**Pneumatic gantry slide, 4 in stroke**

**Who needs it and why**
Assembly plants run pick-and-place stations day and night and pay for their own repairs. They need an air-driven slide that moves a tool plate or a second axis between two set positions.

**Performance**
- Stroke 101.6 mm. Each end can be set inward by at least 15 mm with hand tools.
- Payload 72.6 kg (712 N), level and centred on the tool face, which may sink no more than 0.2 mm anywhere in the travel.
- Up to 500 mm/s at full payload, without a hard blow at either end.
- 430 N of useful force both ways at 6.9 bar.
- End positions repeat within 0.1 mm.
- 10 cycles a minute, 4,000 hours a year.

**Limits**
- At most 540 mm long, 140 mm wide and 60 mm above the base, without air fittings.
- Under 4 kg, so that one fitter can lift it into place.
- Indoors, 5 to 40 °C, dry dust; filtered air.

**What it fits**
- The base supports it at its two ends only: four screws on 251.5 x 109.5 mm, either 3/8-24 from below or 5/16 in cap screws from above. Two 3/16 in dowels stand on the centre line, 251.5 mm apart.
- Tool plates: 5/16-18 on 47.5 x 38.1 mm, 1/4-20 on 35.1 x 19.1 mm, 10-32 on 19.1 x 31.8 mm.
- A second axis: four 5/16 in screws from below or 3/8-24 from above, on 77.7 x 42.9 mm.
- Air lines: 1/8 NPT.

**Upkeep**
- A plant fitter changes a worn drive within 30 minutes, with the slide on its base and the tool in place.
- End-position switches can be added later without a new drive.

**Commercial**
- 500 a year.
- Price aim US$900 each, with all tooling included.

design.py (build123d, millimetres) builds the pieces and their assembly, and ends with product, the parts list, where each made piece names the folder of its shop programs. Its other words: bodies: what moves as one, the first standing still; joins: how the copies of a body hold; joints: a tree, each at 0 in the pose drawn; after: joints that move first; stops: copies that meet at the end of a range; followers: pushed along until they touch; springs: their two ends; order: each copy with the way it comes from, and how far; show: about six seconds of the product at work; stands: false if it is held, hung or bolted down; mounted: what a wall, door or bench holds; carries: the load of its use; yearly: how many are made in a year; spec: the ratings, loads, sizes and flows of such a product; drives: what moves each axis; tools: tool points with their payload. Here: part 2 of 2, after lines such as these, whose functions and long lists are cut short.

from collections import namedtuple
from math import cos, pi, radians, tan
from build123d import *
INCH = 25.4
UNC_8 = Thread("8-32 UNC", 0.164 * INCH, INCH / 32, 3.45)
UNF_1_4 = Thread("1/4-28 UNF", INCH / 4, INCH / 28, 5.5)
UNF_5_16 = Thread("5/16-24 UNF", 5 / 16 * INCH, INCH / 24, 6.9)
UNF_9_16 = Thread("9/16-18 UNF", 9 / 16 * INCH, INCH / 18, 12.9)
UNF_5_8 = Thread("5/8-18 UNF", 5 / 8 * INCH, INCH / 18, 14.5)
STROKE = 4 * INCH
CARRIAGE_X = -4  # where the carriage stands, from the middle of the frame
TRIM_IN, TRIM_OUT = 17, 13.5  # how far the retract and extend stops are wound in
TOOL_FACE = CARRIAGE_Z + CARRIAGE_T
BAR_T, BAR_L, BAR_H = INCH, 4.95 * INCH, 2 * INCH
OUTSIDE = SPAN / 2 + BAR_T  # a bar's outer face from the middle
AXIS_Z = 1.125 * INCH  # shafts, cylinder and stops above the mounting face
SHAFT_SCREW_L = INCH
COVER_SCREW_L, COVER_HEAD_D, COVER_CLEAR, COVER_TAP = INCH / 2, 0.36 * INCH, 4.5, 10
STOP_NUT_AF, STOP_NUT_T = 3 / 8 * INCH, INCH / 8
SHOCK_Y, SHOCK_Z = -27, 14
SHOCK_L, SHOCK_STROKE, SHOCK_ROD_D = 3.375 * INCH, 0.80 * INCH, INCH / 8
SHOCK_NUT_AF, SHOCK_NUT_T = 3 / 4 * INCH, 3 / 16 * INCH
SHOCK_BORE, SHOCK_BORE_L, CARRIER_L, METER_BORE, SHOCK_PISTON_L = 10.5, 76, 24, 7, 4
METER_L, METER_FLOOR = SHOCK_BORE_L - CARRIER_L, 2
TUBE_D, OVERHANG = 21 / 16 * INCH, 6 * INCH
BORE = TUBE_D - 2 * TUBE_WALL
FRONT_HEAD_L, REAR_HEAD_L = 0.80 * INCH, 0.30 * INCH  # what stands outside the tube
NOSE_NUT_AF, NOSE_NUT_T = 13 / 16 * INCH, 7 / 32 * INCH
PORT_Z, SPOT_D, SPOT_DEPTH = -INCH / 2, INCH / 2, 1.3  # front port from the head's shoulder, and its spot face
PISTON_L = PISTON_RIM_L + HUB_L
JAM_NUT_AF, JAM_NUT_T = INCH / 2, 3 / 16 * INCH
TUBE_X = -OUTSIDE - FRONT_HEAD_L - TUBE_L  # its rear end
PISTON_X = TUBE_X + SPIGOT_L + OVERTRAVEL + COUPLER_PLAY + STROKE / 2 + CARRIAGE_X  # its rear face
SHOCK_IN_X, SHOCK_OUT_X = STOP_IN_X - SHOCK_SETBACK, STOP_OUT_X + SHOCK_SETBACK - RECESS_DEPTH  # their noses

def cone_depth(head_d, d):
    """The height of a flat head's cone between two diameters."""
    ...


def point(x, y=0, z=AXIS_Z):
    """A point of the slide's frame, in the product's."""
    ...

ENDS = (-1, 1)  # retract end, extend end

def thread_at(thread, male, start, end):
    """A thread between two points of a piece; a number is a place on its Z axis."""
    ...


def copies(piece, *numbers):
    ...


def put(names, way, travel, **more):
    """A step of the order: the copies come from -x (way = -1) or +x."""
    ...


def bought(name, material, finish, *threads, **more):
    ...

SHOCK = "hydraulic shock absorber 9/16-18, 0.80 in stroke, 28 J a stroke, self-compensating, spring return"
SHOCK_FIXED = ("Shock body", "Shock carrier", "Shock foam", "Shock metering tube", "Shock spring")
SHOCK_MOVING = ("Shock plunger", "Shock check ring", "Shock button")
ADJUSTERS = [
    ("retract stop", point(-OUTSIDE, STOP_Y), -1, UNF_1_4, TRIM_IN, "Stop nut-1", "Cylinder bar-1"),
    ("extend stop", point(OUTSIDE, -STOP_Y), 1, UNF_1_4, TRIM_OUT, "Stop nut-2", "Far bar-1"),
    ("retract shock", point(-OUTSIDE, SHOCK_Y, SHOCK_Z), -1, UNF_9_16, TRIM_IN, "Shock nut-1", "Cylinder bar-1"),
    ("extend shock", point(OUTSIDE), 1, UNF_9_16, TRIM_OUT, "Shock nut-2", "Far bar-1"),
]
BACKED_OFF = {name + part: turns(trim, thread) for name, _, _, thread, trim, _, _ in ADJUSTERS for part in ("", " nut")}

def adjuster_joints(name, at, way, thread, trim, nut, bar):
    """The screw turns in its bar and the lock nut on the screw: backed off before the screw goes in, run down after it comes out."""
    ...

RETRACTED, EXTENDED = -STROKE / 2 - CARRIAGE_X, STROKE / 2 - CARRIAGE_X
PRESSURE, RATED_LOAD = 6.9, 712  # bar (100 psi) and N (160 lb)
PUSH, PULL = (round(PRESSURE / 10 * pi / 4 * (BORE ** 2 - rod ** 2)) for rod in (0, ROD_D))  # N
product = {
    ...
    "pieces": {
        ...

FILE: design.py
        "Shock check ring": bought(SHOCK, "steel", "steel", grams=0.2),
        "Shock button": bought(SHOCK, "acetal (POM)", "black plastic", grams=1),
        "Shaft screw": bought(
            "socket cap screw 5/16-24 x 1 in, ASME B18.3, with locking patch", "steel", "blackened steel", thread_at(UNF_5_16, True, 0, -SHAFT_SCREW_L)),
        "Cover screw": bought(
            "countersunk socket screw #8-32 x 1/2 in, ASME B18.3, with locking patch", "steel", "blackened steel",
            thread_at(UNC_8, True, -cone_depth(COVER_HEAD_D, UNC_8.d), -COVER_SCREW_L)),
        "Nose nut": bought("thin hex mounting nut 5/8-18, 13/16 in across flats", "steel", "zinc steel", thread_at(UNF_5_8, False, 0, NOSE_NUT_T)),
        "Jam nut": bought("hex jam nut 5/16-24, ASME B18.2.2", "steel", "zinc steel", thread_at(UNF_5_16, False, 0, JAM_NUT_T)),
        "Stop nut": bought("small-pattern hex nut 1/4-28", "steel", "blackened steel", thread_at(UNF_1_4, False, 0, STOP_NUT_T)),
        "Shock nut": bought("small-pattern thin hex nut 9/16-18, 3/4 in across flats", "steel", "zinc steel", thread_at(UNF_9_16, False, 0, SHOCK_NUT_T)),
    },
    "bodies": {
        "frame": ["Cylinder bar-1", "Far bar-1"],
        "carriage": [
            "Carriage-1", *copies("Carriage cover", 1, 2), *copies("Cover screw", *range(1, 7)), *copies("Strike stud", 1, 2),
            *copies("Bearing spacer", 1, 2), *copies("Linear bearing", 1, 2, 3, 4), *copies("Wiper", 1, 2, 3, 4),
            "Coupler housing-1", "Coupler nut-1", "Jam nut-1", "Piston rod-1", "Piston-1", "Piston seal-1", "Magnet ring-1"],
        "retract stop": ["Stop screw-1"],
        "extend stop": ["Stop screw-2"],
        "retract shock": [f"{part}-1" for part in SHOCK_FIXED],
        "extend shock": [f"{part}-2" for part in SHOCK_FIXED],
        "retract plunger": [f"{part}-1" for part in SHOCK_MOVING],
        "extend plunger": [f"{part}-2" for part in SHOCK_MOVING],
        **{f"{name} nut": [nut] for name, *_, nut, _ in ADJUSTERS},
    },
    "joins": [
        ["Rod bush-1", "Front head-1", "press"],  # pressed flush with the nose
        ["Clocking pin-1", "Front head-1", "press"],  # it holds the head against the nose nut's 15 N m, so no torque passes through the rolled ends
        ["Cylinder tube-1", "Front head-1", "crimp"],
        ["Cylinder tube-1", "Rear head-1", "crimp"],
        ["Piston rod-1", "Piston-1", "glue"],  # anaerobic sealant, on primer, shuts the thread between the two chambers
        ["Piston rod-1", "Piston-1", "stake"],
        ["Coupler housing-1", "Carriage-1", "glue"],  # thread locker
        *[[f"Strike stud-{n}", f"Carriage cover-{n}", "press"] for n in (1, 2)],
    ],
    "joints": [
        # The full stroke is there once both stops and both shocks are backed off.
        {"name": "stroke", "type": "slide", "on": "frame", "moves": "carriage", "at": point(CARRIAGE_X), "axis": [1, 0, 0],
         "range": [RETRACTED, EXTENDED], "after": BACKED_OFF},
        *[joint for adjuster in ADJUSTERS for joint in adjuster_joints(*adjuster)],
        {"name": "retract plunger", "type": "slide", "on": "retract shock", "moves": "retract plunger",
         "at": point(SHOCK_IN_X, SHOCK_Y, SHOCK_Z), "axis": [-1, 0, 0], "range": [0, SHOCK_STROKE]},
        {"name": "extend plunger", "type": "slide", "on": "extend shock", "moves": "extend plunger",
         "at": point(SHOCK_OUT_X), "axis": [1, 0, 0], "range": [0, SHOCK_STROKE]},
    ],
    "stops": [
        {"joint": "stroke", "at": RETRACTED, "between": ["Strike stud-1", "Stop screw-1"]},
        {"joint": "stroke", "at": EXTENDED, "between": ["Strike stud-2", "Stop screw-2"]},
    ],
    "followers": [
        {"joint": "retract plunger", "between": ["Shock button-1", "Carriage cover-1"], "toward": -1},
        {"joint": "extend plunger", "between": ["Shock button-2", "Carriage-1"], "toward": -1},
    ],
    "springs": [
        {"copy": "Shock spring-1", "from": ["retract shock", point(SHOCK_IN_X + METER_FLOOR - SHOCK_BORE_L, SHOCK_Y, SHOCK_Z)],
         "to": ["retract plunger", point(SHOCK_IN_X - CARRIER_L - SHOCK_PISTON_L, SHOCK_Y, SHOCK_Z)]},
        {"copy": "Shock spring-2", "from": ["extend shock", point(SHOCK_OUT_X - METER_FLOOR + SHOCK_BORE_L)],
         "to": ["extend plunger", point(SHOCK_OUT_X + CARRIER_L + SHOCK_PISTON_L)]},
    ],
    "drives": [{"joint": "stroke", "by": ["Cylinder tube-1", "Piston-1"], "rated": PULL, "peak": PUSH, "speed": 500, "brake": False}],
    "tools": [{"on": "Carriage-1", "at": point(CARRIAGE_X, 0, TOOL_FACE), "payload_kg": 72.6}],
    "carries": [{"on": ["Carriage-1"], "newtons": RATED_LOAD}],
    "stands": False,
    "mounted": ["Cylinder bar-1", "Far bar-1"],
    "order": [
        {"group": "piston", "steps": [{"put": ["Piston-1"]}, put(["Magnet ring-1"], 1, 12), put(["Piston seal-1"], -1, 8)]},
        {"group": "rear end", "steps": [{"put": ["Rear head-1"]}, put(["Head O-ring-2"], 1, 8)]},
        {"group": "cylinder", "steps": [
            {"put": ["Front head-1"]},
            put(["Clocking pin-1"], 1, 22), put(["Head O-ring-1"], -1, 8), put(["Rod seal-1"], 1, 20), put(["Rod bush-1"], 1, 16),
            # The rod goes in tail first, from the seal's heel, so neither its thread nor its flats pass the lip
            put(["Piston rod-1"], 1, 115), put(["@piston"], -1, 20),
            # Both ends of the tube are rolled once the rear head is in
            put(["Cylinder tube-1"], -1, 85), put(["@rear end"], -1, 10)]},
        *[{"group": f"cover {n}", "steps": [{"put": [f"Carriage cover-{n}"]}, put([f"Strike stud-{n}"], way, 8)]} for n, way in enumerate(ENDS, 1)],
        {"group": "carriage", "steps": [
            {"put": ["Carriage-1"]},
            put(["Coupler nut-1"], -1, 20), put(["Coupler housing-1"], -1, 34),
            put(copies("Bearing spacer", 1, 2), -1, 65),
            put(copies("Linear bearing", 1, 2), -1, 45), put(copies("Wiper", 1, 2), -1, 6),
            put(["@cover 1"], -1, 18), put(copies("Cover screw", 1, 2, 3), -1, 16),
            put(copies("Linear bearing", 3, 4), 1, 45), put(copies("Wiper", 3, 4), 1, 6),
            put(["@cover 2"], 1, 8), put(copies("Cover screw", 4, 5, 6), 1, 16)]},
        {"group": "far end", "steps": [{"put": ["Far bar-1"]}, put(["Stop screw-2"], -1, 42), put(["Stop nut-2"], 1, 16)]},
        {"put": ["Cylinder bar-1"]},
        put(["Stop screw-1"], 1, 40), put(["Stop nut-1"], -1, 12),
        put(["@cylinder"], -1, 90), put(["Nose nut-1"], 1, 75), put(["Jam nut-1"], 1, 20),
        put(copies("Guide shaft", 1, 2), 1, 10),
        put(["@carriage"], 1, 195),  # at the last the coupler nut is turned onto the rod until the point bottoms
        put(["@far end"], 1, 25),
        # A shaft's two screws are driven against each other, so the shaft needs no grip
        put(copies("Shaft screw", 1, 2), -1, 38), put(copies("Shaft screw", 3, 4), 1, 38),
        put([f"{part}-1" for part in SHOCK_FIXED + SHOCK_MOVING], -1, 75), put(["Shock nut-1"], -1, 55),
        put([f"{part}-2" for part in SHOCK_FIXED + SHOCK_MOVING], 1, 80), put(["Shock nut-2"], 1, 48),
    ],
    "show": [
        {"move": {"stroke": EXTENDED - TRIM_OUT}, "seconds": 0.6},
        {"move": {"stroke": RETRACTED + TRIM_IN}, "seconds": 0.8},
        {"move": {"stroke": 0}, "seconds": 0.4},
        {"move": BACKED_OFF, "seconds": 1.2},
        {"move": {"stroke": EXTENDED}, "seconds": 0.6},
        {"move": {"stroke": RETRACTED}, "seconds": 1},
        {"move": {"stroke": EXTENDED}, "seconds": 1},
        {"move": {"stroke": 0}, "seconds": 0.6},
    ],
    "spec": {
        "grams": 3330,
        "size": [None, 2.12 * INCH, BAR_L],
        "loads": [{"in": "Cylinder tube-1", "bar": PRESSURE}, {"on": "Carriage-1", "newtons": RATED_LOAD, "way": [0, -1, 0]}],
        "mates": [["Front head-1", "1/8 NPT"], ["Rear head-1", "1/8 NPT"]],
        # The rod side's force, less about a sixth for seals and wipers
        "work": [{"drive": "stroke", "by": "fluid", "out": "stroke", "travel": STROKE, "newtons": 430, "rated": PULL}],
        # Each passage ends in its chamber and vents by the same port; the front one is the ring round the rod
        "flows": [
            {"of": "air", "bar": PRESSURE, "bore": 3, "in": point(TUBE_X - REAR_HEAD_L + 2), "out": point(PISTON_X - 5)},
            {"of": "air", "bar": PRESSURE, "bore": 1, "in": point(PORT_Z - OUTSIDE, 0, AXIS_Z + TUBE_D / 2 - 3),
             "out": point(PISTON_X + PISTON_L + 5, 0, AXIS_Z + BORE / 3)},
        ],
    },
}
